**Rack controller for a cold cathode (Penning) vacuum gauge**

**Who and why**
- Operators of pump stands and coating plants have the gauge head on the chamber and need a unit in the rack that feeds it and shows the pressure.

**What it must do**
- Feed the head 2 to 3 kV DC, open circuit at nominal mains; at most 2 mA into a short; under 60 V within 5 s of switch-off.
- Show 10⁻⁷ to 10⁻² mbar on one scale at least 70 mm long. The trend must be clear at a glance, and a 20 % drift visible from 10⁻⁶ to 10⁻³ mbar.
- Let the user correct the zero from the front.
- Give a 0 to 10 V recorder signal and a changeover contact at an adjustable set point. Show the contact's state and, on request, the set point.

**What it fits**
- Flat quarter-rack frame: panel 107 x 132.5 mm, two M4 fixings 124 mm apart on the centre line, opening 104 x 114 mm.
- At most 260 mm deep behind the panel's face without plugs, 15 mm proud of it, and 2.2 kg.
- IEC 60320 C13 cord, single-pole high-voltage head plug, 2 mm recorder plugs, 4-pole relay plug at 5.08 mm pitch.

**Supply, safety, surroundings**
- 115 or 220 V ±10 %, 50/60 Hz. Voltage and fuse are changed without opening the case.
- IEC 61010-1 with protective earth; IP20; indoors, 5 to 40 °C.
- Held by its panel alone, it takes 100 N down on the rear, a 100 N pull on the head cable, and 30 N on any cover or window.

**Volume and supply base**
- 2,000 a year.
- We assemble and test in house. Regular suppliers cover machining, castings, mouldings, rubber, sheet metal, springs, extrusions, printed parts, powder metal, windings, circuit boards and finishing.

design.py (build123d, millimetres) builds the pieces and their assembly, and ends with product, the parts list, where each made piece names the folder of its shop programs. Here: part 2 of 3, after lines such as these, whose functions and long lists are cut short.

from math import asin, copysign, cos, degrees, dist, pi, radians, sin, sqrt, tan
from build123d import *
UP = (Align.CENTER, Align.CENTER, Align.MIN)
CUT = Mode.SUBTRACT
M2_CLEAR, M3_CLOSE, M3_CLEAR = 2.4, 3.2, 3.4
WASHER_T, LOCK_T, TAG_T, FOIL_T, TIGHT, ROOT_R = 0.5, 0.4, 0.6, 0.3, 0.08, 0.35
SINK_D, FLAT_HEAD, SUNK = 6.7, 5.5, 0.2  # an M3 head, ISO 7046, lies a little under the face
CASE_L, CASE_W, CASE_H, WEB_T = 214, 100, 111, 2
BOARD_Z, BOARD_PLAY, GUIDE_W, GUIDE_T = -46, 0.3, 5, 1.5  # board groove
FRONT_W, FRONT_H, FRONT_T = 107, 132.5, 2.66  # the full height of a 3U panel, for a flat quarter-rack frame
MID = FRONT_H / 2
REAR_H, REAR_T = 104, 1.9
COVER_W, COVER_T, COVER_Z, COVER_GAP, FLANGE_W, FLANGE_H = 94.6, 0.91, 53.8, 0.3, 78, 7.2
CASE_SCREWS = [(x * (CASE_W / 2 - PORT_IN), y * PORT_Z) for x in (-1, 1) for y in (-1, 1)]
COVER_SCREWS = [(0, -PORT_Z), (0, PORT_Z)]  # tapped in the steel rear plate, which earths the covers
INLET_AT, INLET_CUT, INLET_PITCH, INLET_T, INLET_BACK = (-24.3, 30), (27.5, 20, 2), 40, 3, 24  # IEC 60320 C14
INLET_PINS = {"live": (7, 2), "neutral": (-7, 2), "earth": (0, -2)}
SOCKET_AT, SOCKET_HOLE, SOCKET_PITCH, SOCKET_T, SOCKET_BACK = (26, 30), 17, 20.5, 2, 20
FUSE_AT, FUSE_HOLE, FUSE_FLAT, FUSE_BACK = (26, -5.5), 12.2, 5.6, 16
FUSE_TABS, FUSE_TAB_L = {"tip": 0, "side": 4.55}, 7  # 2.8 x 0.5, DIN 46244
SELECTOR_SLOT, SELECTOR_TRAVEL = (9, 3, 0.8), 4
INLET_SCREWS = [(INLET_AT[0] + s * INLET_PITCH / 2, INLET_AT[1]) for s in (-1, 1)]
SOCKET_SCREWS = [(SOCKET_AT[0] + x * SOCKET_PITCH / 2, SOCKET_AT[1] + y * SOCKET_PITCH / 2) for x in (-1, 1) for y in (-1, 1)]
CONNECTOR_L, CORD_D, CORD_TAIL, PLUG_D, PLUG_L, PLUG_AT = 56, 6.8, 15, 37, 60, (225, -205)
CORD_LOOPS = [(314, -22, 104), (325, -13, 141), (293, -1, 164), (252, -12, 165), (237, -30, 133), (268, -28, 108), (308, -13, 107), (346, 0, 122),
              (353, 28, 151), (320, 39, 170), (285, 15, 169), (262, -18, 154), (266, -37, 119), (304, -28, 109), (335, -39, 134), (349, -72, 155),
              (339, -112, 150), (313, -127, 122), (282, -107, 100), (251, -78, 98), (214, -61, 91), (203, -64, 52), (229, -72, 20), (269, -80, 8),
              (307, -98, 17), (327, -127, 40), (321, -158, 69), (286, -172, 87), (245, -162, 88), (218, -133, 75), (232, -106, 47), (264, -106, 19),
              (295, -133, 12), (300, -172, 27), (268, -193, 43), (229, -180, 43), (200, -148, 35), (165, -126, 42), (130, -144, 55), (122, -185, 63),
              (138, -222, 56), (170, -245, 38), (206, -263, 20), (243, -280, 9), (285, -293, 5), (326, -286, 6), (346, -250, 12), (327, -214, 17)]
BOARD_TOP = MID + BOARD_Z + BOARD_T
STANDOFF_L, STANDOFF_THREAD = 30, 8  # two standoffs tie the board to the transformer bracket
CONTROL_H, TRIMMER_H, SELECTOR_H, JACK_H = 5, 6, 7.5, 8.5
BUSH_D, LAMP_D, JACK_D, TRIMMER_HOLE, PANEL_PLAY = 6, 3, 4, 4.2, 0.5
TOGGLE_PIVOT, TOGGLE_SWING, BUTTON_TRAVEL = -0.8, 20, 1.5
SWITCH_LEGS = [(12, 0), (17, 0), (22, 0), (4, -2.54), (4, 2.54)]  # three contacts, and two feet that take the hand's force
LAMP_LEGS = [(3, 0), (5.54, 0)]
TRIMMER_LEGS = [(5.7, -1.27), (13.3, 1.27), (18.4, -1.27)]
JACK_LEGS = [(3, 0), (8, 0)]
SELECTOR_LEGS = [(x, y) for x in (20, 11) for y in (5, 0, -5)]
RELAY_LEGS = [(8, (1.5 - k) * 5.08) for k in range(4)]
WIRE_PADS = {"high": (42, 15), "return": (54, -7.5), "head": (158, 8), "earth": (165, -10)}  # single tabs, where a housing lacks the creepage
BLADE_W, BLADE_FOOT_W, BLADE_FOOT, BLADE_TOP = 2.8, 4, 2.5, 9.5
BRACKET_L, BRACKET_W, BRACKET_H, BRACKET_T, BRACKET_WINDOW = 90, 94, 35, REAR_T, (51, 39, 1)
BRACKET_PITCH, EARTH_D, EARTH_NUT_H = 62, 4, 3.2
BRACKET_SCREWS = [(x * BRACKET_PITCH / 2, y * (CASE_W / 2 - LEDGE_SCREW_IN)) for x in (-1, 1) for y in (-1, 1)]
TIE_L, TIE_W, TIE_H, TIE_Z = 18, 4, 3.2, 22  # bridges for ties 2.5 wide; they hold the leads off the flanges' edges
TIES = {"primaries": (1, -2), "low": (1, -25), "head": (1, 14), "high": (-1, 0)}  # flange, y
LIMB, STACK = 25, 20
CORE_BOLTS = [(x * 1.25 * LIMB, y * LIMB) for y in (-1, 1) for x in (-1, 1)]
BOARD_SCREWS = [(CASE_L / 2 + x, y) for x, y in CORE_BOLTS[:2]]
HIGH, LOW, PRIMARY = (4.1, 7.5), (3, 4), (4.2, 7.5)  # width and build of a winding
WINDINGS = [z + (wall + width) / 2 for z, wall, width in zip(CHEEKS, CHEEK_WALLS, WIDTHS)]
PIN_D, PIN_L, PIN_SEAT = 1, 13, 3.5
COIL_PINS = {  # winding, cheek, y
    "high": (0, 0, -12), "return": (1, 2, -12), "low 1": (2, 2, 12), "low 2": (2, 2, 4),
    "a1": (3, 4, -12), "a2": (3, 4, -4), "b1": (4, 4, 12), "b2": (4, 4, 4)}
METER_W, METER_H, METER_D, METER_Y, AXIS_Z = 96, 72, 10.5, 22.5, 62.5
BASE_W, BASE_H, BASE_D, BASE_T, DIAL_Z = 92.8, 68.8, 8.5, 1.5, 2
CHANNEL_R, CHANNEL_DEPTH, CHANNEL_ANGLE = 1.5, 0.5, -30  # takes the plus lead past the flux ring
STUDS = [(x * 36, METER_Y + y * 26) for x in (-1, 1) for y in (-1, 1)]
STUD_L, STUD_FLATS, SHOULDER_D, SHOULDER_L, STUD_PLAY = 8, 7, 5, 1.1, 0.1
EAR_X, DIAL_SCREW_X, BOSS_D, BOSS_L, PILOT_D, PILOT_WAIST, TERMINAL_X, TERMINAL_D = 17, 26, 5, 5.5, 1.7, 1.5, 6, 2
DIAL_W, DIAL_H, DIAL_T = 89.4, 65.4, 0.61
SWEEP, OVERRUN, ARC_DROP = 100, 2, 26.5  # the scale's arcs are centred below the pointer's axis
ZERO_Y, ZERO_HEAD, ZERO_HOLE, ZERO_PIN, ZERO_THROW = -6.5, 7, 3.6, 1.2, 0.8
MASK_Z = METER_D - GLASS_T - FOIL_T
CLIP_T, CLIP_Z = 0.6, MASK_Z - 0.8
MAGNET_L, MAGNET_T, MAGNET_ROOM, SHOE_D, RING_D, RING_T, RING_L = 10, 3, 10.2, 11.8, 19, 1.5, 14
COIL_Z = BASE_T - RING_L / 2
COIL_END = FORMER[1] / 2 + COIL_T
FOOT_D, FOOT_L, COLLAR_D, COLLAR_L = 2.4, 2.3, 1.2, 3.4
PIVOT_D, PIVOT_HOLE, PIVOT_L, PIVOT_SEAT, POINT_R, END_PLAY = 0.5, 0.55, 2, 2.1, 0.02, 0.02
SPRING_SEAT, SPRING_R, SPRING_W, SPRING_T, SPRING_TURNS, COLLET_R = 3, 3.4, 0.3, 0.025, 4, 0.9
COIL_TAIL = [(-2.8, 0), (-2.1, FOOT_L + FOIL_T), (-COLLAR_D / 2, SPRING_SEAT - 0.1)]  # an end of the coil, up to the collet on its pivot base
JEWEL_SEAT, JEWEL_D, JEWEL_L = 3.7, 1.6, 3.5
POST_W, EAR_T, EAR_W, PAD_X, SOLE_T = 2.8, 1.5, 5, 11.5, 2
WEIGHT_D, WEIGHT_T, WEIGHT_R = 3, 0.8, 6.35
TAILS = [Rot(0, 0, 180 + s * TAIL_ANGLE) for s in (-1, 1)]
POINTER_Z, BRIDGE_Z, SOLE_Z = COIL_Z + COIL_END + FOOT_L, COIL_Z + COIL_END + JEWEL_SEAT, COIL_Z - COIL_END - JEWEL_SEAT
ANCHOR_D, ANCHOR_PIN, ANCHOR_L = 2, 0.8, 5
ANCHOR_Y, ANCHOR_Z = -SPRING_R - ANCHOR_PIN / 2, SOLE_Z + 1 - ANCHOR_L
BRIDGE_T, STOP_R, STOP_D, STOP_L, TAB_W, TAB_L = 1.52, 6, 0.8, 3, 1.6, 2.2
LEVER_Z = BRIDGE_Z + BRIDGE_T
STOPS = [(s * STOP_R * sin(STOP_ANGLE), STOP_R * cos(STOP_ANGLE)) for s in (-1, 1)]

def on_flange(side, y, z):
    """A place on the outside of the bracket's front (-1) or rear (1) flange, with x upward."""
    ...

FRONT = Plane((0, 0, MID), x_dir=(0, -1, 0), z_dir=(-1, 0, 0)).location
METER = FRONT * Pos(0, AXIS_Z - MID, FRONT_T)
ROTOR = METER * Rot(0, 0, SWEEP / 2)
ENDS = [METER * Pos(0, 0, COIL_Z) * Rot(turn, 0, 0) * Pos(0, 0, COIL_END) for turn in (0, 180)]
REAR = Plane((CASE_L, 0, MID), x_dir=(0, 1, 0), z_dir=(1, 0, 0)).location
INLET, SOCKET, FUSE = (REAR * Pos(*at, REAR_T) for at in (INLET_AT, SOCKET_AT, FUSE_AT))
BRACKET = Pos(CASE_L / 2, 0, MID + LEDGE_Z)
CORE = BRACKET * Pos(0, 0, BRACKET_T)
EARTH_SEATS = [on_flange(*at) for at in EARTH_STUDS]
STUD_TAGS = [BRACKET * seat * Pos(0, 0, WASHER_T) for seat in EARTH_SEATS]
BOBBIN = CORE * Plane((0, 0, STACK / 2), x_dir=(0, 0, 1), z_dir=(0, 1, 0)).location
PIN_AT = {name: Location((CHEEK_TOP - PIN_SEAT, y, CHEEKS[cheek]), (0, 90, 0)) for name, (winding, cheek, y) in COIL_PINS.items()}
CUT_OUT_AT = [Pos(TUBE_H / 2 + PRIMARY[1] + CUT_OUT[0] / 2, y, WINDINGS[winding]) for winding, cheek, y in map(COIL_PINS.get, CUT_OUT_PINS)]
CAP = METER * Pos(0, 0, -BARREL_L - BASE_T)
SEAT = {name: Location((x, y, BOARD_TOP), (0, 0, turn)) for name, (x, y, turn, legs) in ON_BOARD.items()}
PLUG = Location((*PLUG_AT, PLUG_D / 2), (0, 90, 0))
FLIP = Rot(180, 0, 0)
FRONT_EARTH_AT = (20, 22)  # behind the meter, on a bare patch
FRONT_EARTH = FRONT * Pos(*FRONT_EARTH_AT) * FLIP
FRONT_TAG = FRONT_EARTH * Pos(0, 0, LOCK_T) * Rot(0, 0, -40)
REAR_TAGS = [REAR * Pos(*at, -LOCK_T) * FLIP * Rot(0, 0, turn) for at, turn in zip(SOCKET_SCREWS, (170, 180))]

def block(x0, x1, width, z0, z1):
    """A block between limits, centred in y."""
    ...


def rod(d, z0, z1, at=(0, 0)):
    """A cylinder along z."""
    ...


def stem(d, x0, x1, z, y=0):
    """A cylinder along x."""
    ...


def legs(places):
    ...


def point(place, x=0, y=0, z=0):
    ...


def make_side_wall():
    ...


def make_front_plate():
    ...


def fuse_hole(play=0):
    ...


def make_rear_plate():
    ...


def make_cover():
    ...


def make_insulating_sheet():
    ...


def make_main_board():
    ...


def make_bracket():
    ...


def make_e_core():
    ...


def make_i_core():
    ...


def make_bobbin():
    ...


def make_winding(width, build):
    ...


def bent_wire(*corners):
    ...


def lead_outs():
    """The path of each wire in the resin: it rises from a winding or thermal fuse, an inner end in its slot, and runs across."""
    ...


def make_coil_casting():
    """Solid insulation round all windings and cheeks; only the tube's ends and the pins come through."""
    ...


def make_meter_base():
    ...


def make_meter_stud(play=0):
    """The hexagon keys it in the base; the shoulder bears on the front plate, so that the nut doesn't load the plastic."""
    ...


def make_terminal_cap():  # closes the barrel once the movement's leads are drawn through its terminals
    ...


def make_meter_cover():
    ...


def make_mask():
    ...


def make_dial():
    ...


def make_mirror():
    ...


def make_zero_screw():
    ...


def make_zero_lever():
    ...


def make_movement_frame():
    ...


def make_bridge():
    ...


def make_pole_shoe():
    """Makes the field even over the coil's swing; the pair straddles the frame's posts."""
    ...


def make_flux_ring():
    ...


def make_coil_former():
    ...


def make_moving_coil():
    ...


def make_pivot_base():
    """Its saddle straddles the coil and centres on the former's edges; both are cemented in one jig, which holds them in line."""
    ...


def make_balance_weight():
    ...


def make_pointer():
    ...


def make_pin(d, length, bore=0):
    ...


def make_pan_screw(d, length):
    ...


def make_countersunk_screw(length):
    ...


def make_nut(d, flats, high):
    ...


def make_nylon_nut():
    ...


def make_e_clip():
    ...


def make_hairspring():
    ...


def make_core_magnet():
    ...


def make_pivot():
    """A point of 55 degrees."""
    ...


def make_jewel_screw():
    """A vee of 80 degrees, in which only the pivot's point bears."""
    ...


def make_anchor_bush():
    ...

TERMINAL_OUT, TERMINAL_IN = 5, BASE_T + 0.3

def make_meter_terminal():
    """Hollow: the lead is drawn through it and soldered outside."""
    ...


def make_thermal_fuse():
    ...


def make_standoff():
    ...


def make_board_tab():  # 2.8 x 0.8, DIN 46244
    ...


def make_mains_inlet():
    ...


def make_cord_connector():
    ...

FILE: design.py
def make_mains_plug():  # CEE 7/7
    with BuildPart() as plug:
        with BuildSketch(Plane.XZ):
            Polygon((0, 0), (PLUG_D / 2, 0), (PLUG_D / 2, 21), (8, 38), (CORD_D / 2 + 1, PLUG_L), (0, PLUG_L), align=None)
        revolve(axis=Axis.Z)
        add([rod(4.8, -19, 0, (x, 0)) for x in (-9.5, 9.5)])
        add(rod(5.2, 0, 16, (0, 10)), mode=CUT)
    return plug.part


def make_gauge_socket():
    with BuildPart() as shell:
        with BuildSketch():
            RectangleRounded(27, 27, 3)
            with GridLocations(SOCKET_PITCH, SOCKET_PITCH, 2, 2):
                Circle(M3_CLOSE / 2, mode=CUT)
        extrude(amount=SOCKET_T)
        add([rod(SOCKET_HOLE - 0.4, -6, 0), rod(19.4, 0, 16), rod(21, 0, 4), rod(21, 5.5, 7)])
        chamfer(shell.edges().group_by(Axis.Z)[-1], 0.4)
        add([rod(17, SOCKET_T, 16), rod(12, -6, SOCKET_T)], mode=CUT)
    return shell.part


def make_socket_insert():
    with BuildPart() as insert:
        add(rod(12, 4 - SOCKET_BACK, 13))
        chamfer(insert.edges().group_by(Axis.Z)[-1], 0.8)
        add(rod(2.4, -SOCKET_BACK, 0))  # solder cup
        add(rod(2.4, 2, 13), mode=CUT)
    return insert.part


def make_fuse_holder():
    with BuildPart() as holder:
        add(rod(14.4, 0, 15))
        fillet(holder.edges().group_by(Axis.Z)[-1], 0.5)
        extrude(fuse_hole(0.1), -8)
        add([rod(9, -FUSE_BACK, 0), *[block(x - 0.25, x + 0.25, BLADE_W, -FUSE_BACK - FUSE_TAB_L, 0) for x in FUSE_TABS.values()]])
        add([rod(10.6, 13, 15), rod(10, 5, 13), rod(5.4, -11, 5)], mode=CUT)  # takes a 5 x 20 fuse, IEC 60127
    return holder.part


def make_fuse_cap():
    with BuildPart() as cap:
        add([rod(10, 6, 13), rod(9.6, 13, 15)])
        add([rod(5.2, 5, 9), block(-3.4, 3.4, 1.4, 13.5, 15)], mode=CUT)
    return cap.part


def make_switch_body(bore):
    with BuildPart() as body:
        add([block(3, 24, 8, 0, 2 * CONTROL_H), stem(BUSH_D, -FRONT_T, 3, CONTROL_H), *legs(SWITCH_LEGS)])
        chamfer(body.edges().group_by(Axis.X)[0], 0.3)
        add(stem(bore, -FRONT_T, 2, CONTROL_H), mode=CUT)
    return body.part


def make_toggle_lever():
    with BuildPart() as lever:
        Sphere(2.2)
        Cone(1.3, 1.7, 8.2, align=UP)
        with Locations((0, 0, 8.2)):
            Sphere(1.75)
    return lever.part


def make_button_plunger():
    with BuildPart() as plunger:
        add(stem(2.8, -10.4, 2 - BUTTON_TRAVEL, CONTROL_H))
        fillet(plunger.edges().group_by(Axis.X)[0], 0.8)
    return plunger.part


def make_lamp():
    with BuildPart() as lamp:
        add(stem(LAMP_D, -3.4, 1, CONTROL_H))
        fillet(lamp.edges().group_by(Axis.X)[0], 1.4)
        add([block(0.5, 7, 4.6, 0, 7.3), *legs(LAMP_LEGS)])
    return lamp.part


def make_trimmer():
    with BuildPart() as trimmer:
        add([block(2, 21, 4.8, 0, TRIMMER_H + 2), *legs(TRIMMER_LEGS)])
        add(stem(2.5, 2, 5, TRIMMER_H), mode=CUT)
    return trimmer.part


def make_trimmer_spindle():
    with BuildPart() as spindle:
        add(stem(2.4, 0.3, 5, TRIMMER_H))
        add(block(0, 1, 0.5, 0, 2 * TRIMMER_H), mode=CUT)
    return spindle.part


def make_jack():
    with BuildPart() as jack:
        add([block(0.5, 11, 5, 0, JACK_H + 2.5), stem(JACK_D, -REAR_T - 0.3, 1, JACK_H), *legs(JACK_LEGS)])
        add(stem(2, -3, 9, JACK_H), mode=CUT)  # takes a 2 mm test plug
    return jack.part


def make_selector():
    with BuildPart() as selector:
        add([block(2, 20, 14, 0, SELECTOR_H + 2.5), *legs(SELECTOR_LEGS)])
        add(block(2, 5, 4 + SELECTOR_TRAVEL, SELECTOR_H - 1.2, SELECTOR_H + 1.2), mode=CUT)
    return selector.part


def make_selector_slider():
    with BuildPart() as slider:
        add(block(-1.5, 5, 4, SELECTOR_H - 1.1, SELECTOR_H + 1.1))
        add(block(-1.5, 0.5, 1.2, 0, 2 * SELECTOR_H), mode=CUT)  # notch for a screwdriver
    return slider.part


def make_relay_connector():
    with BuildPart() as connector:
        add([block(1, 11, 30.5, 0, 7), block(-REAR_T, 11, 20.6, CONTROL_H - 2.7, CONTROL_H + 2.7), *legs(RELAY_LEGS)])
        add([stem(2.4, -REAR_T, 4, CONTROL_H, y) for x, y in RELAY_LEGS], mode=CUT)
        add([stem(3.4, 1, 1.3, CONTROL_H - 0.5, y) for y in (-12.8, 12.8)], mode=CUT)
    return connector.part


def make_relay_contact(male):
    with BuildPart() as contact:
        add(stem(2.4, -REAR_T - 0.2, 4, CONTROL_H))
        if male:
            add(stem(1.4, -9, 0, CONTROL_H))
            fillet(contact.edges().group_by(Axis.X)[0], 0.6)
        else:
            add(stem(1.4, -3, 3, CONTROL_H), mode=CUT)
    return contact.part


# Wiring

def way(place, x=0, y=0, z=0):
    """A direction of a place, in the product's frame."""
    return list(Vector(point(place, x, y, z)) - place.position)


def end(copy, by, at, out, **more):
    return {"on": copy, "by": by, "at": at, "out": out, **more}


def header(reference, **more):
    return {"board": "Main board-1", "ref": reference, **more}


def ring(copy, size, place, **more):
    """A crimped ring terminal, DIN 46225, between a toothed washer and its nut."""
    return end(copy, f"ring {size}", point(place), way(place, x=1), row=way(place, z=1), **more)


def inlet_flag(pole, out, **more):
    """An insulated flag receptacle on a tab 4.8 x 0.8, DIN 46244."""
    return end("Mains inlet-1", "flag 4.8", point(INLET, *INLET_PINS[pole], 3 - INLET_BACK), out, row=way(INLET, z=-1), **more)


def pin_copy(name):
    return f"Bobbin pin-{list(COIL_PINS).index(name) + 1}"


def on_pins(*pins):
    return {name: end(pin_copy(name), "solder", point(BOBBIN * PIN_AT[name], z=PIN_L), way(BOBBIN, x=1)) for name in pins}


def coil_wire(name, after, net, amps, d, copies, path):
    """An end of a winding or a leg of a thermal fuse, led along a path and soldered."""
    return {"name": name, "after": after,
            "ends": {"a": end(copies[0], "lead", list(path @ 0), list(path % 0)), "b": end(copies[1], "solder", list(path @ 1), list(-(path % 1)))},
            "runs": [["a", round(path.length - 1, 1), list(path @ 0.7), "b"]],
            "cables": [{"kind": f"1x{pi * d**2 / 4:.2g} solid copper wire", "d": d, "from": "a", "to": "b", "cores": [[net, "1", "1", "orange", amps]]}]}


def bracket_tie(name, bundle, **more):
    return {"tie": "Bracket-1", "at": point(BRACKET * on_flange(*TIES[name], TIE_Z), z=TIE_H + bundle / 2), "along": [0, 0, -1], **more}


def names(piece, first, last):
    return [f"{piece}-{k}" for k in range(first, last + 1)]


def put(way, travel, *copies):
    return {"put": list(copies), "from": way, "travel": travel}


def made(folder, material, finish):
    return {"folder": folder, "material": material, "finish": finish}


def bought(name, material, finish, grams, **more):
    return {"bought": name, "material": material, "finish": finish, "grams": grams, **more}


def thread(d, pitch, z0, z1, male=True):
    return [{"male": male, "d": d, "pitch": pitch, "from": [0, 0, z0], "to": [0, 0, z1]}]


def countersunk(length, finish):
    return bought(f"countersunk screw ISO 7046 M3x{length}, cross recess", "steel", finish, 0.06 * length, threads=thread(3, 0.5, (3 - SINK_D) / 2, -SUNK - length))


if __name__ == "__main__":
    side_wall, cover, high, primary, pivot = make_side_wall(), make_cover(), make_winding(*HIGH), make_winding(*PRIMARY), make_pivot()
    stud, pole_shoe, pivot_base, weight, socket_screw = make_meter_stud(), make_pole_shoe(), make_pivot_base(), make_balance_weight(), make_pan_screw(3, 8)
    coil_pin, cut_out, standoff, blade = make_pin(PIN_D + TIGHT, PIN_L), make_thermal_fuse(), make_standoff(), make_board_tab()
    long_screw, short_screw, core_bolt = make_pan_screw(3, 10), make_pan_screw(3, 6), make_pan_screw(3, 30)
    flat_screw, tapping_screw, bridge_screw = make_countersunk_screw(10), make_pan_screw(2.2, 6.5), make_pan_screw(2, 4)
    nut, nylon_nut, earth_nut, lock_nut = make_nut(3, 5.5, 2.4), make_nylon_nut(), make_nut(4, 7, EARTH_NUT_H), make_nut(JEWEL_D, 3.2, 1)
    washer, lock_washer = make_pin(7, WASHER_T, M3_CLOSE), make_pin(6, LOCK_T, M3_CLOSE)
    earth_stud, earth_washer = make_pin(EARTH_D, 12), make_pin(8, WASHER_T, 4.3)
    hairspring, jewel_screw, stop_pin, terminal = make_hairspring(), make_jewel_screw(), make_pin(STOP_D, STOP_L), make_meter_terminal()
    lamp, jack, trimmer, spindle, relay_pin = make_lamp(), make_jack(), make_trimmer(), make_trimmer_spindle(), make_relay_contact(True)
    assembly = Compound(children=[
        *[Location((CASE_L / 2, s * CASE_W / 2, MID), (0, 0, turn)) * side_wall for s, turn in ((-1, 0), (1, 180))],  # Side wall
        FRONT * make_front_plate(),  # Front plate-1
        REAR * make_rear_plate(),  # Rear plate-1
        Pos(0, 0, MID + COVER_Z) * FLIP * cover,  # Top cover-1
        Pos(0, 0, MID - COVER_Z) * cover,  # Bottom cover-1
        Pos(CASE_L / 2, 0, MID - COVER_Z + COVER_T) * make_insulating_sheet(),  # Insulating sheet-1
        *[FRONT * Pos(*at, FRONT_T) * flat_screw for at in CASE_SCREWS],  # Front screw
        *[REAR * Pos(*at, REAR_T) * long_screw for at in CASE_SCREWS],  # Rear screw
        *[REAR * Pos(*at, REAR_T + COVER_T) * lock_washer for at in COVER_SCREWS],  # Cover washer
        *[REAR * Pos(*at, REAR_T + COVER_T + LOCK_T) * short_screw for at in COVER_SCREWS],  # Cover screw
        FRONT * Pos(*FRONT_EARTH_AT, FRONT_T) * make_countersunk_screw(8),  # Front earth stud-1
        FRONT_EARTH * lock_washer,  # Front earth washer-1
        FRONT_TAG * Pos(0, 0, TAG_T) * nut,  # Front earth nut-1

        INLET * make_mains_inlet(),  # Mains inlet-1
        *[REAR * Pos(*at, REAR_T + INLET_T) * flat_screw for at in INLET_SCREWS],  # Inlet screw
        *[REAR * Pos(*at) * FLIP * Rot(0, 0, 90) * nylon_nut for at in INLET_SCREWS],  # Inlet nut
        INLET * Pos(0, 0, INLET_T + 1) * make_cord_connector(),  # Cord connector-1
        PLUG * make_mains_plug(),  # Mains plug-1
        SOCKET * make_gauge_socket(),  # Gauge socket-1
        SOCKET * make_socket_insert(),  # Gauge socket insert-1
        *[REAR * Pos(*at, REAR_T + SOCKET_T) * socket_screw for at in SOCKET_SCREWS],  # Socket screw
        *[REAR * Pos(*at) * FLIP * lock_washer for at in SOCKET_SCREWS],  # Socket washer
        *[REAR * Pos(*at, -LOCK_T - (TAG_T if k < len(REAR_TAGS) else 0)) * FLIP * nut for k, at in enumerate(SOCKET_SCREWS)],  # Socket nut
        FUSE * make_fuse_holder(),  # Fuse holder-1
        FUSE * Rot(0, 0, 20) * make_fuse_cap(),  # Fuse cap-1
        FUSE * Pos(0, 0, -11) * make_pin(5.2, 20),  # Fuse-1
        REAR * Pos(*FUSE_AT) * FLIP * make_nut(12, 15, 3),  # Holder nut-1

        Pos(0, 0, MID + BOARD_Z) * make_main_board(),  # Main board-1
        SEAT["toggle"] * make_switch_body(4.5),  # Toggle switch-1
        SEAT["toggle"] * Location((TOGGLE_PIVOT, 0, CONTROL_H), (0, TOGGLE_SWING / 2 - 90, 0)) * make_toggle_lever(),  # Toggle lever-1
        SEAT["button"] * make_switch_body(2.9),  # Push switch-1
        SEAT["button"] * make_button_plunger(),  # Push button-1
        SEAT["green"] * lamp,  # Green LED-1
        SEAT["red"] * lamp,  # Red LED-1
        *[SEAT[name] * trimmer for name in ("set point", "gain")],  # Trimmer
        *[SEAT[name] * spindle for name in ("set point", "gain")],  # Trimmer spindle
        SEAT["plus"] * jack,  # Red jack-1
        SEAT["ground"] * jack,  # Green jack-1
        SEAT["selector"] * make_selector(),  # Voltage selector-1
        SEAT["selector"] * Pos(0, -SELECTOR_TRAVEL / 2) * make_selector_slider(),  # Selector slider-1
        SEAT["relay"] * make_relay_connector(),  # Relay connector-1
        SEAT["relay"] * Pos(0, RELAY_LEGS[0][1]) * make_relay_contact(False),  # Connector sleeve-1
        *[SEAT["relay"] * Pos(0, y) * relay_pin for x, y in RELAY_LEGS[1:]],  # Connector pin
        *[Pos(*at, BOARD_TOP) * blade for at in WIRE_PADS.values()],  # Board tab
        *[Pos(*at, BOARD_TOP) * standoff for at in BOARD_SCREWS],  # Standoff
        *[Pos(*at, MID + BOARD_Z) * FLIP * lock_washer for at in BOARD_SCREWS],  # Board washer
        *[Pos(*at, MID + BOARD_Z - LOCK_T) * FLIP * short_screw for at in BOARD_SCREWS],  # Board screw

        BRACKET * make_bracket(),  # Bracket-1
        *[CORE * Pos(*at) * lock_washer for at in BRACKET_SCREWS],  # Bracket washer
        *[CORE * Pos(*at, LOCK_T) * short_screw for at in BRACKET_SCREWS],  # Bracket screw
        CORE * make_e_core(),  # E core-1
        CORE * make_i_core(),  # I core-1
        BOBBIN * make_bobbin(),  # Bobbin-1
        *[BOBBIN * place * coil_pin for place in PIN_AT.values()],  # Bobbin pin
        *[BOBBIN * Pos(0, 0, z) * high for z in WINDINGS[:2]],  # High voltage winding
        BOBBIN * Pos(0, 0, WINDINGS[2]) * make_winding(*LOW),  # Low voltage winding-1
        *[BOBBIN * Pos(0, 0, z) * primary for z in WINDINGS[3:]],  # Primary winding
        *[BOBBIN * place * cut_out for place in CUT_OUT_AT],  # Thermal fuse
        BOBBIN * make_coil_casting(),  # Coil casting-1
        *[CORE * Pos(*at, STACK) * lock_washer for at in CORE_BOLTS],  # Bolt washer
        *[CORE * Pos(*at, STACK + LOCK_T) * core_bolt for at in CORE_BOLTS],  # Core bolt
        *[BRACKET * Pos(*at) * FLIP * washer for at in CORE_BOLTS],  # Core washer
        *[BRACKET * Pos(*at, -WASHER_T) * FLIP * nylon_nut for at in CORE_BOLTS[2:]],  # Core nut
        *[BRACKET * seat * Pos(0, 0, -BRACKET_T) * earth_stud for seat in EARTH_SEATS],  # Earth stud
        *[place * Pos(0, 0, -WASHER_T) * earth_washer for place in STUD_TAGS],  # Toothed washer
        *[place * Pos(0, 0, TAG_T) * Rot(0, 0, 30) * earth_nut for place in STUD_TAGS],  # Earth nut

        METER * make_meter_base(),  # Meter base-1
        METER * make_meter_cover(),  # Meter cover-1
        METER * Pos(0, 0, MASK_Z) * make_mask(),  # Mask-1
        METER * Pos(0, 0, DIAL_Z) * make_dial(),  # Dial-1
        METER * Pos(0, 0, DIAL_Z - FOIL_T) * make_mirror(),  # Mirror-1
        *[METER * Pos(x, 0, DIAL_Z + DIAL_T) * tapping_screw for x in (-DIAL_SCREW_X, DIAL_SCREW_X)],  # Dial screw
        *[METER * Pos(*at) * stud for at in STUDS],  # Meter stud
        *[METER * Pos(*at, -FRONT_T) * FLIP * lock_washer for at in STUDS],  # Meter washer
        *[METER * Pos(*at, -FRONT_T - LOCK_T) * FLIP * nut for at in STUDS],  # Meter nut
        CAP * make_terminal_cap(),  # Terminal cap-1
        *[CAP * Pos(x, 0) * FLIP * tapping_screw for x in (-EAR_X, EAR_X)],  # Cap screw
        *[CAP * Pos(x, 0) * terminal for x in (TERMINAL_X, -TERMINAL_X)],  # Meter terminal
        METER * Pos(0, ZERO_Y) * make_zero_screw(),  # Zero screw-1
        METER * Pos(0, ZERO_Y, CLIP_Z) * make_e_clip(),  # E-clip-1
        METER * make_movement_frame(),  # Movement frame-1
        *[METER * Pos(x, 0, BASE_T + EAR_T) * tapping_screw for x in (-EAR_X, EAR_X)],  # Frame screw
        METER * Pos(0, 0, COIL_Z) * make_core_magnet(),  # Core magnet-1
        *[METER * Pos(0, 0, COIL_Z) * Rot(0, 0, turn) * pole_shoe for turn in (0, 180)],  # Pole shoe
        METER * Pos(0, 0, COIL_Z) * make_flux_ring(),  # Flux ring-1
        METER * Pos(0, 0, BRIDGE_Z) * make_bridge(),  # Bridge-1
        *[METER * Pos(x, 0, LEVER_Z) * bridge_screw for x in (-PAD_X, PAD_X)],  # Bridge screw
        *[METER * Pos(*at, LEVER_Z - STOP_L) * stop_pin for at in STOPS],  # Stop pin
        *[end * Pos(0, 0, JEWEL_SEAT) * jewel_screw for end in ENDS],  # Jewel screw
        METER * Location((0, 0, LEVER_Z + FOIL_T), (0, 180, 0)) * make_zero_lever(),  # Zero lever-1
        METER * Pos(0, 0, LEVER_Z + FOIL_T) * make_pin(4.5, WASHER_T, 1.8),  # Wave washer-1
        METER * Pos(0, 0, LEVER_Z + FOIL_T + WASHER_T) * lock_nut,  # Lock nut-1
        METER * Pos(0, 0, SOLE_Z - SOLE_T) * FLIP * lock_nut,  # Lock nut-2

        METER * Pos(0, ANCHOR_Y, SOLE_Z) * make_anchor_bush(),  # Anchor bush-1
        METER * Pos(0, ANCHOR_Y, ANCHOR_Z) * make_pin(ANCHOR_PIN, ANCHOR_L),  # Anchor terminal-1
        *[end * Pos(0, 0, SPRING_SEAT) * hairspring for end in ENDS],  # Hairspring
        *[end * Rot(0, 0, s * SWEEP / 2) * pivot_base for end, s in zip(ENDS, (1, -1))],  # Pivot base
        *[end * Pos(0, 0, PIVOT_SEAT) * pivot for end in ENDS],  # Pivot
        ROTOR * Pos(0, 0, COIL_Z) * Plane.YZ.location * make_coil_former(),  # Coil former-1
        ROTOR * Pos(0, 0, COIL_Z) * Plane.YZ.location * make_moving_coil(),  # Moving coil-1
        ROTOR * Pos(0, 0, POINTER_Z) * make_pointer(),  # Pointer-1
        *[ROTOR * arm * Pos(0, WEIGHT_R, POINTER_Z + FOIL_T) * weight for arm in TAILS],  # Balance weight
    ])

    AHEAD, BEHIND, ABOVE, BELOW, BESIDE = [-1, 0, 0], [1, 0, 0], [0, 0, 1], [0, 0, -1], [0, 1, 0]
    COILS = [*names("Primary winding", 1, 2), "Low voltage winding-1", *names("High voltage winding", 1, 2)]
    PINS, TABS = names("Bobbin pin", 1, len(COIL_PINS)), names("Board tab", 1, len(WIRE_PADS))
    EARTH_WIRE, FULL_SCALE = "1 mm2 green-yellow", 0.000067
    BOOT, TAIL = (point(INLET, z=CONNECTOR_L + more) for more in (0, CORD_TAIL))
    CORD = [Vector(at) for at in (TAIL, *CORD_LOOPS, point(PLUG, z=PLUG_L))]
    LOOPS = [(list(at), list((after - before).normalized())) for before, at, after in zip(CORD, CORD[1:], CORD[2:])]
    CHANNEL = METER * Rot(0, 0, CHANNEL_ANGLE) * Pos(RING_D / 2 + 0.4, 0)
    COIL_AXIS = [0, -cos(radians(SWEEP / 2)), sin(radians(SWEEP / 2))]
    HIGH_WIRE, LOW_WIRE, PRIMARY_WIRE, FUSE_LEG = (0.005, 0.08), (0.11, 0.224), (0.04, 0.14), (0.04, 0.4)  # amps, diameter
    LEAD_OUTS = {  # net, wire, from, to
        "high": ("HV_AC", HIGH_WIRE, "High voltage winding-1", pin_copy("high")), "link": ("HV_LINK", HIGH_WIRE, "High voltage winding-1", "High voltage winding-2"),
        "return": ("SHUNT", HIGH_WIRE, "High voltage winding-2", pin_copy("return")),
        "low 1": ("LOW", LOW_WIRE, "Low voltage winding-1", pin_copy("low 1")), "low 2": ("AC2", LOW_WIRE, "Low voltage winding-1", pin_copy("low 2")),
        "a1": ("LIVE", PRIMARY_WIRE, "Primary winding-1", pin_copy("a1")), "b1": ("B1", PRIMARY_WIRE, "Primary winding-2", pin_copy("b1")),
        "a2 fuse": ("A_END", PRIMARY_WIRE, "Primary winding-1", "Thermal fuse-1"), "a2": ("A2", FUSE_LEG, "Thermal fuse-1", pin_copy("a2")),
        "b2 fuse": ("B_END", PRIMARY_WIRE, "Primary winding-2", "Thermal fuse-2"), "b2": ("NEUTRAL", FUSE_LEG, "Thermal fuse-2", pin_copy("b2"))}
    SHEET = "aluminium 5052-H32"
    TOGGLE, PUSH = "toggle switch SPDT, 2 A 250 V, right angle", "push switch SPDT, momentary, spring return, 1 A, right angle"
    TRIMMER, SELECTOR = "multi-turn trimmer potentiometer 10k, 19 mm", "voltage selector slide switch DPDT, 2 A 250 V, right angle"
    HV_SOCKET, HOLDER, RELAY = "high-voltage socket, single pole, 5 kV, square flange", "panel fuse holder 5 x 20, 250 V, tabs 2.8", "board connector, 4 poles at 5.08, right angle"
    FEED_THROUGH = "PTFE-insulated press-in feed-through terminal for a 2 mm hole"
    product = {
        "name": "Penning gauge controller",
        "yearly": 2000,
        "pieces": {
            "Side wall": made("side_wall", "aluminium 6063-T6", "black anodised"),
            "Front plate": made("front_plate", SHEET, "black paint"),
            "Rear plate": made("rear_plate", "steel DC01", "#c4bb8a passivated zinc"),
            "Top cover": made("top_cover", SHEET, "#f07f16 paint"),
            "Bottom cover": made("bottom_cover", SHEET, "aluminium"),
            "Insulating sheet": made("insulating_sheet", "polyester film", "white plastic"),
            "Main board": made("main_board", "FR4", "green plastic"),
            "Bracket": made("bracket", SHEET, "aluminium"),
            "E core": made("e_core", "electrical steel M400-50A", "steel"),
            "I core": made("i_core", "electrical steel M400-50A", "steel"),
            "Bobbin": made("bobbin", "PBT-GF30 V0", "black plastic"),
            "High voltage winding": made("high_winding", "copper winding", "copper"),
            "Coil casting": made("coil_casting", "cast epoxy", "#8a4a22 plastic"),
            "Low voltage winding": made("low_winding", "copper winding", "copper"),
            "Primary winding": made("primary_winding", "copper winding", "copper"),
            "Meter base": made("meter_base", "ABS", "#efe2b4 plastic"),
            "Terminal cap": made("terminal_cap", "PBT-GF30 V0", "#efe2b4 plastic"),
            "Meter stud": {**made("meter_stud", "cold-heading steel C10C", "zinc steel"), "threads": thread(3, 0.5, -1.5, -STUD_L)},
            "Meter cover": made("meter_cover", "acrylic", "clear"),
            "Mask": made("mask", SHEET, "aluminium"),
            "Dial": made("dial", SHEET, "#e6e2d2 paint"),
            "Mirror": made("mirror", "stainless steel 304", "polished stainless steel"),
            "Zero screw": made("zero_screw", "acetal (POM)", "black plastic"),
            "Zero lever": made("zero_lever", "brass C260", "brass"),
            "Movement frame": made("movement_frame", "zinc", "zinc"),
            "Flux ring": made("flux_ring", "mild steel S235", "zinc steel"),
            "Bridge": made("bridge", "brass C260", "brass"),
            "Pole shoe": made("pole_shoe", "sintered steel", "steel"),
            "Pivot base": made("pivot_base", "aluminium 6061-T6", "anodised aluminium"),
            "Coil former": made("coil_former", "aluminium 3003-H14", "anodised aluminium"),
            "Moving coil": made("moving_coil", "copper winding", "copper"),
            "Pointer": made("pointer", SHEET, "black anodised"),
            "Balance weight": made("balance_weight", "brass C360", "brass"),
            "Front screw": countersunk(10, "blackened steel"),
            "Inlet screw": countersunk(10, "zinc steel"),
            "Front earth stud": countersunk(8, "zinc steel"),
            "Rear screw": {"bought": "ISO7045 M3x10"},
            "Socket screw": {"bought": "ISO7045 M3x8"},
            **{name: {"bought": "ISO7045 M3x6"} for name in ("Cover screw", "Bracket screw", "Board screw")},
            **{name: {"bought": "TAPPING 2.2x6.5"} for name in ("Dial screw", "Frame screw", "Cap screw")},
            **{name: {"bought": "ISO4032 M3"} for name in ("Socket nut", "Meter nut", "Front earth nut")},
            **{name: {"bought": "ISO10511 M3"} for name in ("Inlet nut", "Core nut")},
            **{name: bought("toothed lock washer DIN 6798 A 3.2", "spring steel", "zinc steel", 0.06)
               for name in ("Socket washer", "Bracket washer", "Meter washer", "Front earth washer", "Cover washer", "Board washer", "Bolt washer")},
            "Core bolt": {"bought": "ISO7045 M3x30"},
            "Core washer": {"bought": "ISO7089 M3"},
            "Standoff": bought("hexagon standoff M3 x 30, female-female, 5.5 across flats, brass", "brass", "brass", 5.9,
                               threads=thread(3, 0.5, 0, STANDOFF_THREAD, male=False) + thread(3, 0.5, STANDOFF_L, STANDOFF_L - STANDOFF_THREAD, male=False)),
            "Bobbin pin": bought("knurled solder terminal pin 1 x 13", "brass", "tinned", 0.1),
            "Thermal fuse": bought("thermal fuse 130 C, 1 A 250 V, radial", "bakelite", "white plastic", 0.2),
            "Board tab": bought("quick-connect board tab 2.8 x 0.8, DIN 46244", "brass", "tinned", 0.2),
            "Earth stud": {"bought": "STUD M4x12"},
            "Earth nut": {"bought": "ISO4032 M4"},
            "Bridge screw": {"bought": "ISO7045 M2x4"},
            "Lock nut": {"bought": "ISO4035 M1.6"},
            "Wave washer": bought("wave spring washer 4.5 x 1.8 x 0.1, one wave, free 0.7, 3 N at 0.5", "beryllium copper", "bronze", 0.01),
            "E-clip": {"bought": "DIN6799 2.3"},
            "Toothed washer": bought("toothed lock washer DIN 6798 A 4.3", "spring steel", "zinc steel", 0.15),
            "Mains inlet": bought("IEC appliance inlet C14, 10 A, flange 48 x 23", "PA6", "black plastic", 12),
            "Cord connector": bought("cord connector IEC C13, 10 A, moulded on", "PVC", "black plastic", 25),
            "Mains plug": bought("mains plug CEE 7/7 with earth, cord 3 x 0.75 mm2", "PVC", "black plastic", 45),  # one cord set with the connector
            "Gauge socket": bought(HV_SOCKET, "brass", "nickel", 24),
            "Gauge socket insert": bought(HV_SOCKET, "PTFE", "#2456b0 plastic", 7),  # with its brass contact
            "Fuse holder": bought(HOLDER, "PBT-GF30 V0", "black plastic", 6, threads=thread(12, 1, 0, -8) + thread(10, 1, 13, 5, male=False)),
            "Fuse cap": bought(HOLDER, "PBT-GF30 V0", "black plastic", 1, threads=thread(10, 1, 13, 6)),
            "Holder nut": bought("panel nut M12 x 1", "PA6", "black plastic", 0.4, threads=thread(12, 1, 0, 3, male=False)),
            "Fuse": bought("fuse 5 x 20, T 100 mA 250 V", "glass", "clear", 1),  # as set to 220 V; 115 V takes 200 mA
            "Toggle switch": bought(TOGGLE, "PA6", "black plastic", 4),
            "Toggle lever": bought(TOGGLE, "brass", "black plastic", 0.8),
            "Push switch": bought(PUSH, "PA6", "black plastic", 4),
            "Push button": bought(PUSH, "brass", "blackened steel", 0.5),
            "Green LED": bought("green LED 3 mm in right-angle holder, 2 V 10 mA", "epoxy", "#35d02a plastic", 0.3),
            "Red LED": bought("red LED 3 mm in right-angle holder, 2 V 10 mA", "epoxy", "#5a1510 plastic", 0.3),
            "Trimmer": bought(TRIMMER, "PBT-GF30", "blue plastic", 1),
            "Trimmer spindle": bought(TRIMMER, "brass", "brass", 0.2),
            "Red jack": bought("test jack 2 mm, right angle, red", "PA6", "#c0281e plastic", 1),
            "Green jack": bought("test jack 2 mm, right angle, green", "PA6", "#2f7d46 plastic", 1),
            "Voltage selector": bought(SELECTOR, "PA6", "black plastic", 4),
            "Selector slider": bought(SELECTOR, "PA6", "black plastic", 0.1),
            "Relay connector": bought(RELAY, "PBT-GF30", "#cdbf9a plastic", 3),
            "Connector pin": bought(RELAY, "brass", "gold", 0.3),
            "Connector sleeve": bought(RELAY, "brass", "gold", 0.2),
            "Meter terminal": bought("knurled swage-in solder terminal 2 mm, hollow", "brass", "tinned", 0.15, set=True),
            "Anchor bush": bought(FEED_THROUGH, "PTFE", "white plastic", 0.02),
            "Anchor terminal": bought(FEED_THROUGH, "brass", "tinned", 0.02),
            "Core magnet": bought("block magnet SmCo 10 x 10 x 3, 1.05 T, magnetised through its thickness", "magnet SmCo", "steel", 2.5),
            "Pivot": bought("instrument pivot 0.5 x 2, hardened, point polished to R0.02", "tool steel O1", "steel", 0.003),
            "Jewel screw": bought("sapphire vee jewel bearing in a slotted M1.6 screw", "brass", "brass", 0.05,
                                  threads=thread(JEWEL_D, 0.35, 0, JEWEL_L)),
            "Hairspring": bought("instrument hairspring 0.3 x 0.025 with collet, 4 turns", "phosphor bronze", "bronze", 0.01, flexible=True),
            "Stop pin": bought("ceramic pin 0.8 x 3", "ceramic Al2O3", "white plastic", 0.01),
        },
        "bodies": {
            "frame": [],
            "pointer": ["Pointer-1", *names("Balance weight", 1, 2), "Moving coil-1", "Coil former-1", *names("Pivot base", 1, 2), *names("Pivot", 1, 2)],
            "zero screw": ["Zero screw-1", "E-clip-1"], "zero lever": ["Zero lever-1", "Hairspring-1"],
            "toggle": ["Toggle lever-1"], "button": ["Push button-1"], "selector": ["Selector slider-1"],
            "set point": ["Trimmer spindle-1"], "gain": ["Trimmer spindle-2"], "cord": ["Cord connector-1"],
        },
        "joins": [
            *[[part, "Main board-1", "solder"] for part in ("Toggle switch-1", "Push switch-1", "Green LED-1", "Red LED-1", "Trimmer-1", "Trimmer-2",
                                                            "Red jack-1", "Green jack-1", "Voltage selector-1", "Relay connector-1", *TABS)],
            *[[stud, "Bracket-1", "press"] for stud in names("Earth stud", 1, 3)],
            *[[winding, "Bobbin-1", "glue"] for winding in COILS],  # the resin that soaks them
            *[[pin, "Bobbin-1", "press"] for pin in PINS],
            *[[f"Thermal fuse-{k}", f"Primary winding-{k}", "glue"] for k in (1, 2)],
            ["Coil casting-1", "Bobbin-1", "overmould"],
            ["I core-1", "E core-1", "glue"],  # bonded under a clamp, which closes the butt faces to 0.02; the core bolts then hold both
            *[[contact, "Relay connector-1", "press"] for contact in ("Connector sleeve-1", *names("Connector pin", 1, 3))],
            *[[pin, "Terminal cap-1", "stake"] for pin in names("Meter terminal", 1, 2)],
            *[[pin, "Bridge-1", "glue"] for pin in names("Stop pin", 1, 2)],
            ["Jewel screw-1", "Bridge-1", "glue"], ["Jewel screw-1", "Lock nut-1", "glue"], ["Jewel screw-2", "Movement frame-1", "glue"],  # locking lacquer
            *[[f"Pivot base-{k}", other, "glue"] for k in (1, 2) for other in ("Moving coil-1", f"Pivot-{k}")],
            *[[shoe, "Core magnet-1", "glue"] for shoe in names("Pole shoe", 1, 2)],
            *[[copy, "Pointer-1", "glue"] for copy in names("Balance weight", 1, 2)],
            ["Insulating sheet-1", "Bottom cover-1", "glue"], ["Bobbin-1", "E core-1", "glue"],
            ["Mask-1", "Meter cover-1", "glue"], ["Mirror-1", "Dial-1", "glue"], ["Meter cover-1", "Meter base-1", "snap"],
            ["Core magnet-1", "Movement frame-1", "glue"], ["Flux ring-1", "Movement frame-1", "glue"],
            ["Anchor bush-1", "Movement frame-1", "press"], ["Anchor terminal-1", "Anchor bush-1", "press"],
            ["Moving coil-1", "Coil former-1", "glue"], ["Pointer-1", "Pivot base-1", "glue"],
            ["Hairspring-1", "Zero lever-1", "solder"], ["Hairspring-2", "Anchor terminal-1", "solder"],
        ],
        "joints": [
            {"name": "pointer", "type": "hinge", "on": "frame", "moves": "pointer", "at": point(METER), "axis": BEHIND, "range": [-OVERRUN, SWEEP + OVERRUN], "holds_by": "load"},
            {"name": "zero", "type": "hinge", "on": "frame", "moves": "zero screw", "at": point(METER, 0, ZERO_Y, METER_D), "axis": BEHIND},
            {"name": "zero lever", "type": "hinge", "on": "frame", "moves": "zero lever", "at": point(METER, z=LEVER_Z), "axis": BEHIND, "holds_by": ["Wave washer-1", "Zero lever-1"]},
            {"name": "power", "type": "hinge", "on": "frame", "moves": "toggle", "at": point(SEAT["toggle"], TOGGLE_PIVOT, 0, CONTROL_H), "axis": [0, -1, 0],
             "range": [0, TOGGLE_SWING], "holds_by": ["Toggle switch-1", "Toggle lever-1"]},
            {"name": "button", "type": "slide", "on": "frame", "moves": "button", "at": point(SEAT["button"], z=CONTROL_H), "axis": BEHIND, "range": [0, BUTTON_TRAVEL]},
            {"name": "selector", "type": "slide", "on": "frame", "moves": "selector", "at": point(SEAT["selector"], z=SELECTOR_H), "axis": [0, -1, 0],
             "range": [0, SELECTOR_TRAVEL], "holds_by": ["Voltage selector-1", "Selector slider-1"]},
            *[{"name": name, "type": "hinge", "on": "frame", "moves": name, "at": point(SEAT[name], z=TRIMMER_H), "axis": BEHIND,
               "holds_by": [f"Trimmer-{k}", f"Trimmer spindle-{k}"]} for k, name in ((1, "set point"), (2, "gain"))],
            {"name": "cord", "type": "slide", "on": "frame", "moves": "cord", "at": point(INLET), "axis": BEHIND, "range": [0, 20], "comes_out": True},
        ],
        "stops": [{"joint": "pointer", "at": -OVERRUN, "between": ["Pointer-1", "Stop pin-1"]},
                  {"joint": "pointer", "at": SWEEP + OVERRUN, "between": ["Pointer-1", "Stop pin-2"]},
                  {"joint": "cord", "at": 0, "between": ["Cord connector-1", "Mains inlet-1"]}],
        "loops": [{"type": "slot", "between": ["zero lever", "zero screw"], "at": point(METER, 0, ZERO_Y - ZERO_THROW, LEVER_Z), "axis": BEHIND, "along": ABOVE}],
        # The hairsprings' collets are cemented on the pivot bases, and the coil's ends are soldered to them
        "springs": [{"copy": f"Hairspring-{k + 1}", "from": [body, point(ENDS[k], 0, SPRING_R, SPRING_SEAT + SPRING_W / 2)],
                     "to": ["pointer", point(ENDS[k], 0, COLLAR_D / 2, SPRING_SEAT + SPRING_W / 2)]} for k, body in enumerate(("zero lever", "frame"))],
        "cables": [{"d": CORD_D, "finish": "black plastic",
                    "through": [["cord", BOOT, BEHIND], ["cord", TAIL, BEHIND], *[["frame", *loop] for loop in LOOPS], ["frame", list(CORD[-1]), AHEAD]]}],
        "harnesses": [  # all but the cord set lie inside
            {"name": "Cord set",
             "ends": {"c13": end("Mains inlet-1", "C13", BOOT, BEHIND, drawn="Cord connector-1"), "supply": {"by": "open", "body": "cord", "at": TAIL, "out": AHEAD}},
             "runs": [["c13", CORD_TAIL, "supply"]],
             "cables": [{"kind": "3x0.75 mains cord H05VV-F, black, of a bought cord set", "d": CORD_D, "from": "c13", "to": "supply",
                         "cores": [["L", "L", "L", "brown", 0.08], ["NEUTRAL", "N", "N", "blue", 0.08], ["PE", "PE", "PE", "green-yellow", 0]]}]},
            # Live enters the fuse holder at its tip, which a finger can't reach with the cap off
            {"name": "Mains", "after": "Holder nut-1",
             "ends": {"live": inlet_flag("live", BELOW), "neutral": inlet_flag("neutral", BELOW), "j6": header("J6", after="Rear screw-4"),
                      **{name: end("Fuse holder-1", "spade 2.8", point(FUSE, x, 0, -FUSE_BACK - 0.5), AHEAD, row=ABOVE) for name, x in FUSE_TABS.items()}},
             "holds": {"join": {"at": [190, -16, 74], "along": [-0.4, 0.6, -0.7]}, "fork": {"at": [177, 9, 61], "along": [-0.3, 1, -0.2]}},
             "runs": [["live", 22, "join"], ["neutral", 28, "join"], {"via": ["join", 32, "fork"], "cover": "sleeve"}, ["fork", 25, "tip"], ["fork", 34, "j6"], ["side", 38, "j6"]],
             "wires": [["L", "live.1", "tip.1", "0.75 mm2 brown", 0.08], ["FUSED", "side.1", "j6.3", "0.75 mm2 brown", 0.08],
                       ["NEUTRAL", "neutral.1", "j6.1", "0.75 mm2 blue", 0.08]]},
            # Each earth ring has a stud, a toothed washer and a nut of its own
            {"name": "Protective earth", "after": "Toothed washer-1",
             "ends": {"inlet": inlet_flag("earth", ABOVE, after="Rear screw-4"), "stud": ring("Earth stud-1", "M4", STUD_TAGS[0])},
             "runs": [["inlet", 76, "stud"]], "wires": [["PE", "inlet.1", "stud.1", EARTH_WIRE]]},
            {"name": "Rear bond", "after": "Socket washer-1",
             "ends": {"plate": ring("Socket screw-1", "M3", REAR_TAGS[0]), "stud": ring("Earth stud-2", "M4", STUD_TAGS[1], after="Toothed washer-2")},
             "runs": [["plate", 78, "stud"]], "wires": [["PE", "plate.1", "stud.1", EARTH_WIRE]]},
            {"name": "Front bond", "after": "Front earth washer-1",
             "ends": {"plate": ring("Front earth stud-1", "M3", FRONT_TAG), "stud": ring("Earth stud-3", "M4", STUD_TAGS[2], after="Toothed washer-3")},
             "runs": [["plate", 76, "stud"]], "wires": [["PE", "plate.1", "stud.1", EARTH_WIRE]]},
            {"name": "Gauge head", "after": "Board screw-2",
             "ends": {"cup": end("Gauge socket insert-1", "solder", point(SOCKET, z=-SOCKET_BACK), AHEAD, after="Rear screw-4"),
                      "shell": ring("Socket screw-2", "M3", REAR_TAGS[1], after="Socket washer-2"),
                      "j10": header("J10", by="spade 2.8", keyed="red lead"), "j13": header("J13", by="spade 2.8")},
             "holds": {"tie": bracket_tie("head", 4.4)},
             "runs": [["cup", 54, "tie", 36, "j10"], ["shell", 78, "tie", 46, "j13"]],
             "wires": [["GND", "shell.1", "j13.1", "0.5 mm2 black", 0.001]],
             "cables": [{"kind": "1x0.5 silicone high-voltage cable, 10 kV, red", "d": 3.2, "from": "cup", "to": "j10", "cores": [["HEAD", "1", "1", "red", 0.001]]}]},
            # The sleeve is the second insulation between the mains and the leads beside it
            {"name": "Primaries", "after": "Board screw-2", "ends": {**on_pins("a1", "a2", "b1", "b2"), "j7": header("J7")},
             "holds": {"fork": {"at": [136, 5, 106], "along": BEHIND}, "tie": bracket_tie("primaries", 5)},
             "runs": [["a1", 49, "fork"], ["a2", 40, "fork"], ["b1", 23, "fork"], ["b2", 31, "fork"], {"via": ["fork", 42, "tie", 47, "j7"], "cover": "sleeve"}],
             "wires": [["LIVE", "a1.1", "j7.7", "0.5 mm2 brown", 0.04], ["A2", "a2.1", "j7.3", "0.5 mm2 grey", 0.04],
                       ["B1", "b1.1", "j7.5", "0.5 mm2 orange", 0.04], ["NEUTRAL", "b2.1", "j7.1", "0.5 mm2 blue", 0.04]]},
            {"name": "Low winding", "after": "Board screw-2", "ends": {**on_pins("low 1", "low 2"), "j8": header("J8")},
             "holds": {"fork": {"at": [132, -12, 104], "along": [1, -0.7, 0]}, "tie": bracket_tie("low", 3)},
             "runs": [["low 1", 20, "fork"], ["low 2", 28, "fork"], {"via": ["fork", 48, "tie", 46, "j8"], "cover": "twisted"}],
             "wires": [["LOW", "low 1.1", "j8.1", "0.25 mm2 yellow", 0.11], ["AC2", "low 2.1", "j8.3", "0.25 mm2 yellow", 0.11]]},
            # 560 V goes over the front flange, away from the mains
            {"name": "High winding", "after": "Board screw-2",
             "ends": {**on_pins("high", "return"), "j9": header("J9", by="spade 2.8", keyed="red lead"), "j12": header("J12", by="spade 2.8")},
             "holds": {"tie": bracket_tie("high", 4)},
             "runs": [["high", 70, "tie", 45, "j9"], ["return", 62, "tie", 40, "j12"]],
             "wires": [["HV_AC", "high.1", "j9.1", "0.5 mm2 red silicone 3 kV", 0.005], ["SHUNT", "return.1", "j12.1", "0.5 mm2 white silicone 3 kV", 0.005]]},
            {"name": "Meter", "after": "@glass",
             "ends": {"plus": end("Meter terminal-1", "solder", point(CAP, TERMINAL_X, 0, -TERMINAL_OUT), BEHIND),
                      "minus": end("Meter terminal-2", "solder", point(CAP, -TERMINAL_X, 0, -TERMINAL_OUT), BEHIND), "j11": header("J11", after="Bracket screw-4")},
             "holds": {"fork": {"at": [35, -17, 60], "along": [0, -1, 0]}},
             "runs": [["plus", 16, "fork"], ["minus", 28, "fork"], {"via": ["fork", 40, "j11"], "cover": "twisted"}],
             "wires": [["METER", "plus.1", "j11.1", "0.25 mm2 red", FULL_SCALE], ["GND", "minus.1", "j11.2", "0.25 mm2 black", FULL_SCALE]]},
            {"name": "Movement plus", "after": "@cap",
             "ends": {"bridge": end("Bridge-1", "solder", point(METER, 9.5, -(EAR_W + 0.6) / 2, BRIDGE_Z + BRIDGE_T / 2), BELOW, after="Lock nut-1"),
                      "terminal": end("Meter terminal-1", "solder", point(CAP, TERMINAL_X, 0, TERMINAL_IN), AHEAD)},
             "holds": {"dab": {"by": "glue", "on": "Flux ring-1", "at": point(CHANNEL, z=-1), "along": BEHIND, "after": "Lock nut-1"}},
             "runs": [["bridge", 9, "dab", 25, point(CHANNEL, z=BASE_T - RING_L), "terminal"]], "wires": [["METER", "bridge.1", "terminal.1", "AWG32 red PTFE", FULL_SCALE]]},
            {"name": "Movement minus", "after": "@cap",
             "ends": {"anchor": end("Anchor terminal-1", "solder", point(METER, -ANCHOR_PIN / 2, ANCHOR_Y, ANCHOR_Z + 1), BESIDE, after="Lock nut-1"),
                      "terminal": end("Meter terminal-2", "solder", point(CAP, -TERMINAL_X, 0, TERMINAL_IN), AHEAD)},
             "runs": [["anchor", 10, "terminal"]], "wires": [["GND", "anchor.1", "terminal.1", "AWG32 black PTFE", FULL_SCALE]]},
            *[coil_wire(f"Moving coil end {k}", f"Hairspring-{k}", net, FULL_SCALE, 0.02, ("Moving coil-1", f"Pivot base-{k}"),
                        ROTOR * bent_wire(*[(0, y, COIL_Z + s * (COIL_END + z)) for y, z in COIL_TAIL]))
              for k, s, net in ((1, 1, "METER"), (2, -1, "GND"))],
            *[coil_wire(f"Lead-out {name}", "Thermal fuse-2", net, *wire, copies, BOBBIN * lead_outs()[name])
              for name, (net, wire, *copies) in LEAD_OUTS.items()],
        ],
        "order": [
            {"group": "core", "steps": [{"put": ["Core magnet-1"]}, put(ABOVE, 5, "Pole shoe-1"), put(BELOW, 5, "Pole shoe-2")]},
            {"group": "rotor", "steps": [
                {"put": ["Coil former-1"]}, {"put": ["Moving coil-1"], "in_place": "wound"},
                *[put(AHEAD, 5, copy) for copy in ("Pivot base-1", "Pivot-1", "Pointer-1", *names("Balance weight", 1, 2), "Hairspring-1")],
                *[put(BEHIND, 5, copy) for copy in ("Pivot base-2", "Pivot-2", "Hairspring-2")], put(COIL_AXIS, 20, "@core")]},
            {"group": "bridge", "steps": [{"put": ["Bridge-1"]}, put(BEHIND, 5, *names("Stop pin", 1, 2))]},
            {"group": "dial", "steps": [{"put": ["Dial-1"]}, put(BEHIND, 5, "Mirror-1")]},
            {"group": "movement", "steps": [
                {"put": ["Movement frame-1"]}, put(AHEAD, 25, "Anchor bush-1", "Anchor terminal-1"), put(BEHIND, 6, "Jewel screw-2"), put(BEHIND, 6, "Lock nut-2"),
                put(AHEAD, 25, "@rotor"), put(BEHIND, 25, "Flux ring-1"), put(AHEAD, 6, "@bridge"), put(AHEAD, 8, *names("Bridge screw", 1, 2)),
                *[put(AHEAD, 8, copy) for copy in ("Jewel screw-1", "Zero lever-1", "Wave washer-1", "Lock nut-1")],
                put(ABOVE, 70, "@dial")]},  # the dial lies loose under the pointer until both are screwed to the base
            {"group": "glass", "steps": [{"put": ["Meter cover-1"]}, put(BEHIND, 12, "Mask-1"), put(AHEAD, 8, "Zero screw-1"),
                                         {"put": ["E-clip-1"], "path": [[0, 6, 0], [12, 0, 0]]}]},
            {"group": "cap", "steps": [{"put": ["Terminal cap-1"]}, put(BEHIND, 8, *names("Meter terminal", 1, 2))]},
            {"group": "meter", "steps": [
                {"put": ["Meter base-1"]}, put(AHEAD, 20, *names("Meter stud", 1, 4)), put(AHEAD, 32, "@movement"),
                put(AHEAD, 15, *names("Frame screw", 1, 2), *names("Dial screw", 1, 2)), put(BEHIND, 10, "@cap"), put(BEHIND, 15, *names("Cap screw", 1, 2)), put(AHEAD, 12, "@glass")]},
            {"group": "coils", "steps": [
                {"put": ["Bobbin-1"]}, put(ABOVE, 10, *PINS), *[{"put": [copy], "in_place": "wound"} for copy in COILS],
                put(ABOVE, 15, *names("Thermal fuse", 1, 2)), {"put": ["Coil casting-1"], "in_place": "poured"}]},
            {"group": "transformer", "steps": [{"put": ["E core-1"]}, put(BESIDE, 45, "@coils"), put(BESIDE, 10, "I core-1")]},
            {"group": "board", "steps": [
                {"put": ["Main board-1"]}, put(ABOVE, 15, "Green LED-1", "Red LED-1", "Red jack-1", "Green jack-1"),
                put(ABOVE, 15, "Toggle switch-1", "Toggle lever-1"), put(ABOVE, 15, "Push switch-1", "Push button-1"),
                *[put(ABOVE, 15, f"Trimmer-{k}", f"Trimmer spindle-{k}") for k in (1, 2)], put(ABOVE, 15, "Voltage selector-1", "Selector slider-1"),
                put(ABOVE, 15, "Relay connector-1", "Connector sleeve-1", *names("Connector pin", 1, 3)), put(ABOVE, 15, *TABS)]},
            {"group": "chassis", "steps": [
                {"put": ["Bracket-1"]}, put(AHEAD, 15, *names("Earth stud", 1, 2)), put(BEHIND, 15, "Earth stud-3"), put(BEHIND, 15, "Toothed washer-1"), put(BEHIND, 15, "Earth nut-1"),
                put(ABOVE, 30, "@transformer"), put(ABOVE, 30, *names("Bolt washer", 1, 4)),
                put(ABOVE, 45, *names("Core bolt", 1, 4)), put(BELOW, 15, *names("Core washer", 1, 4)), put(BELOW, 15, *names("Core nut", 1, 2), *names("Standoff", 1, 2)),
                put(BELOW, 30, "@board"), put(BELOW, 10, *names("Board washer", 1, 2)), put(BELOW, 15, *names("Board screw", 1, 2))]},
            {"group": "rear", "steps": [
                {"put": ["Rear plate-1"]}, put(BEHIND, 30, "Mains inlet-1"), put(BEHIND, 15, *names("Inlet screw", 1, 2)), put(AHEAD, 30, *names("Inlet nut", 1, 2)),
                put(BEHIND, 30, "Gauge socket-1", "Gauge socket insert-1"),
                *[put(side, 30, *[f"Socket {part}-{k}" for k in (1, 3, 4)]) for side, part in ((BEHIND, "screw"), (AHEAD, "washer"), (AHEAD, "nut"))],
                put(BEHIND, 40, "Fuse holder-1"), put(AHEAD, 30, "Holder nut-1"), put(BEHIND, 30, "Fuse-1"), put(BEHIND, 15, "Fuse cap-1")]},
            {"group": "bottom", "steps": [{"put": ["Bottom cover-1"]}, put(ABOVE, 10, "Insulating sheet-1")]},
            {"put": ["Front plate-1"]}, put(AHEAD, 15, "Front earth stud-1"), *[put(BEHIND, 15, f"Front earth {part}-1") for part in ("washer", "nut")],
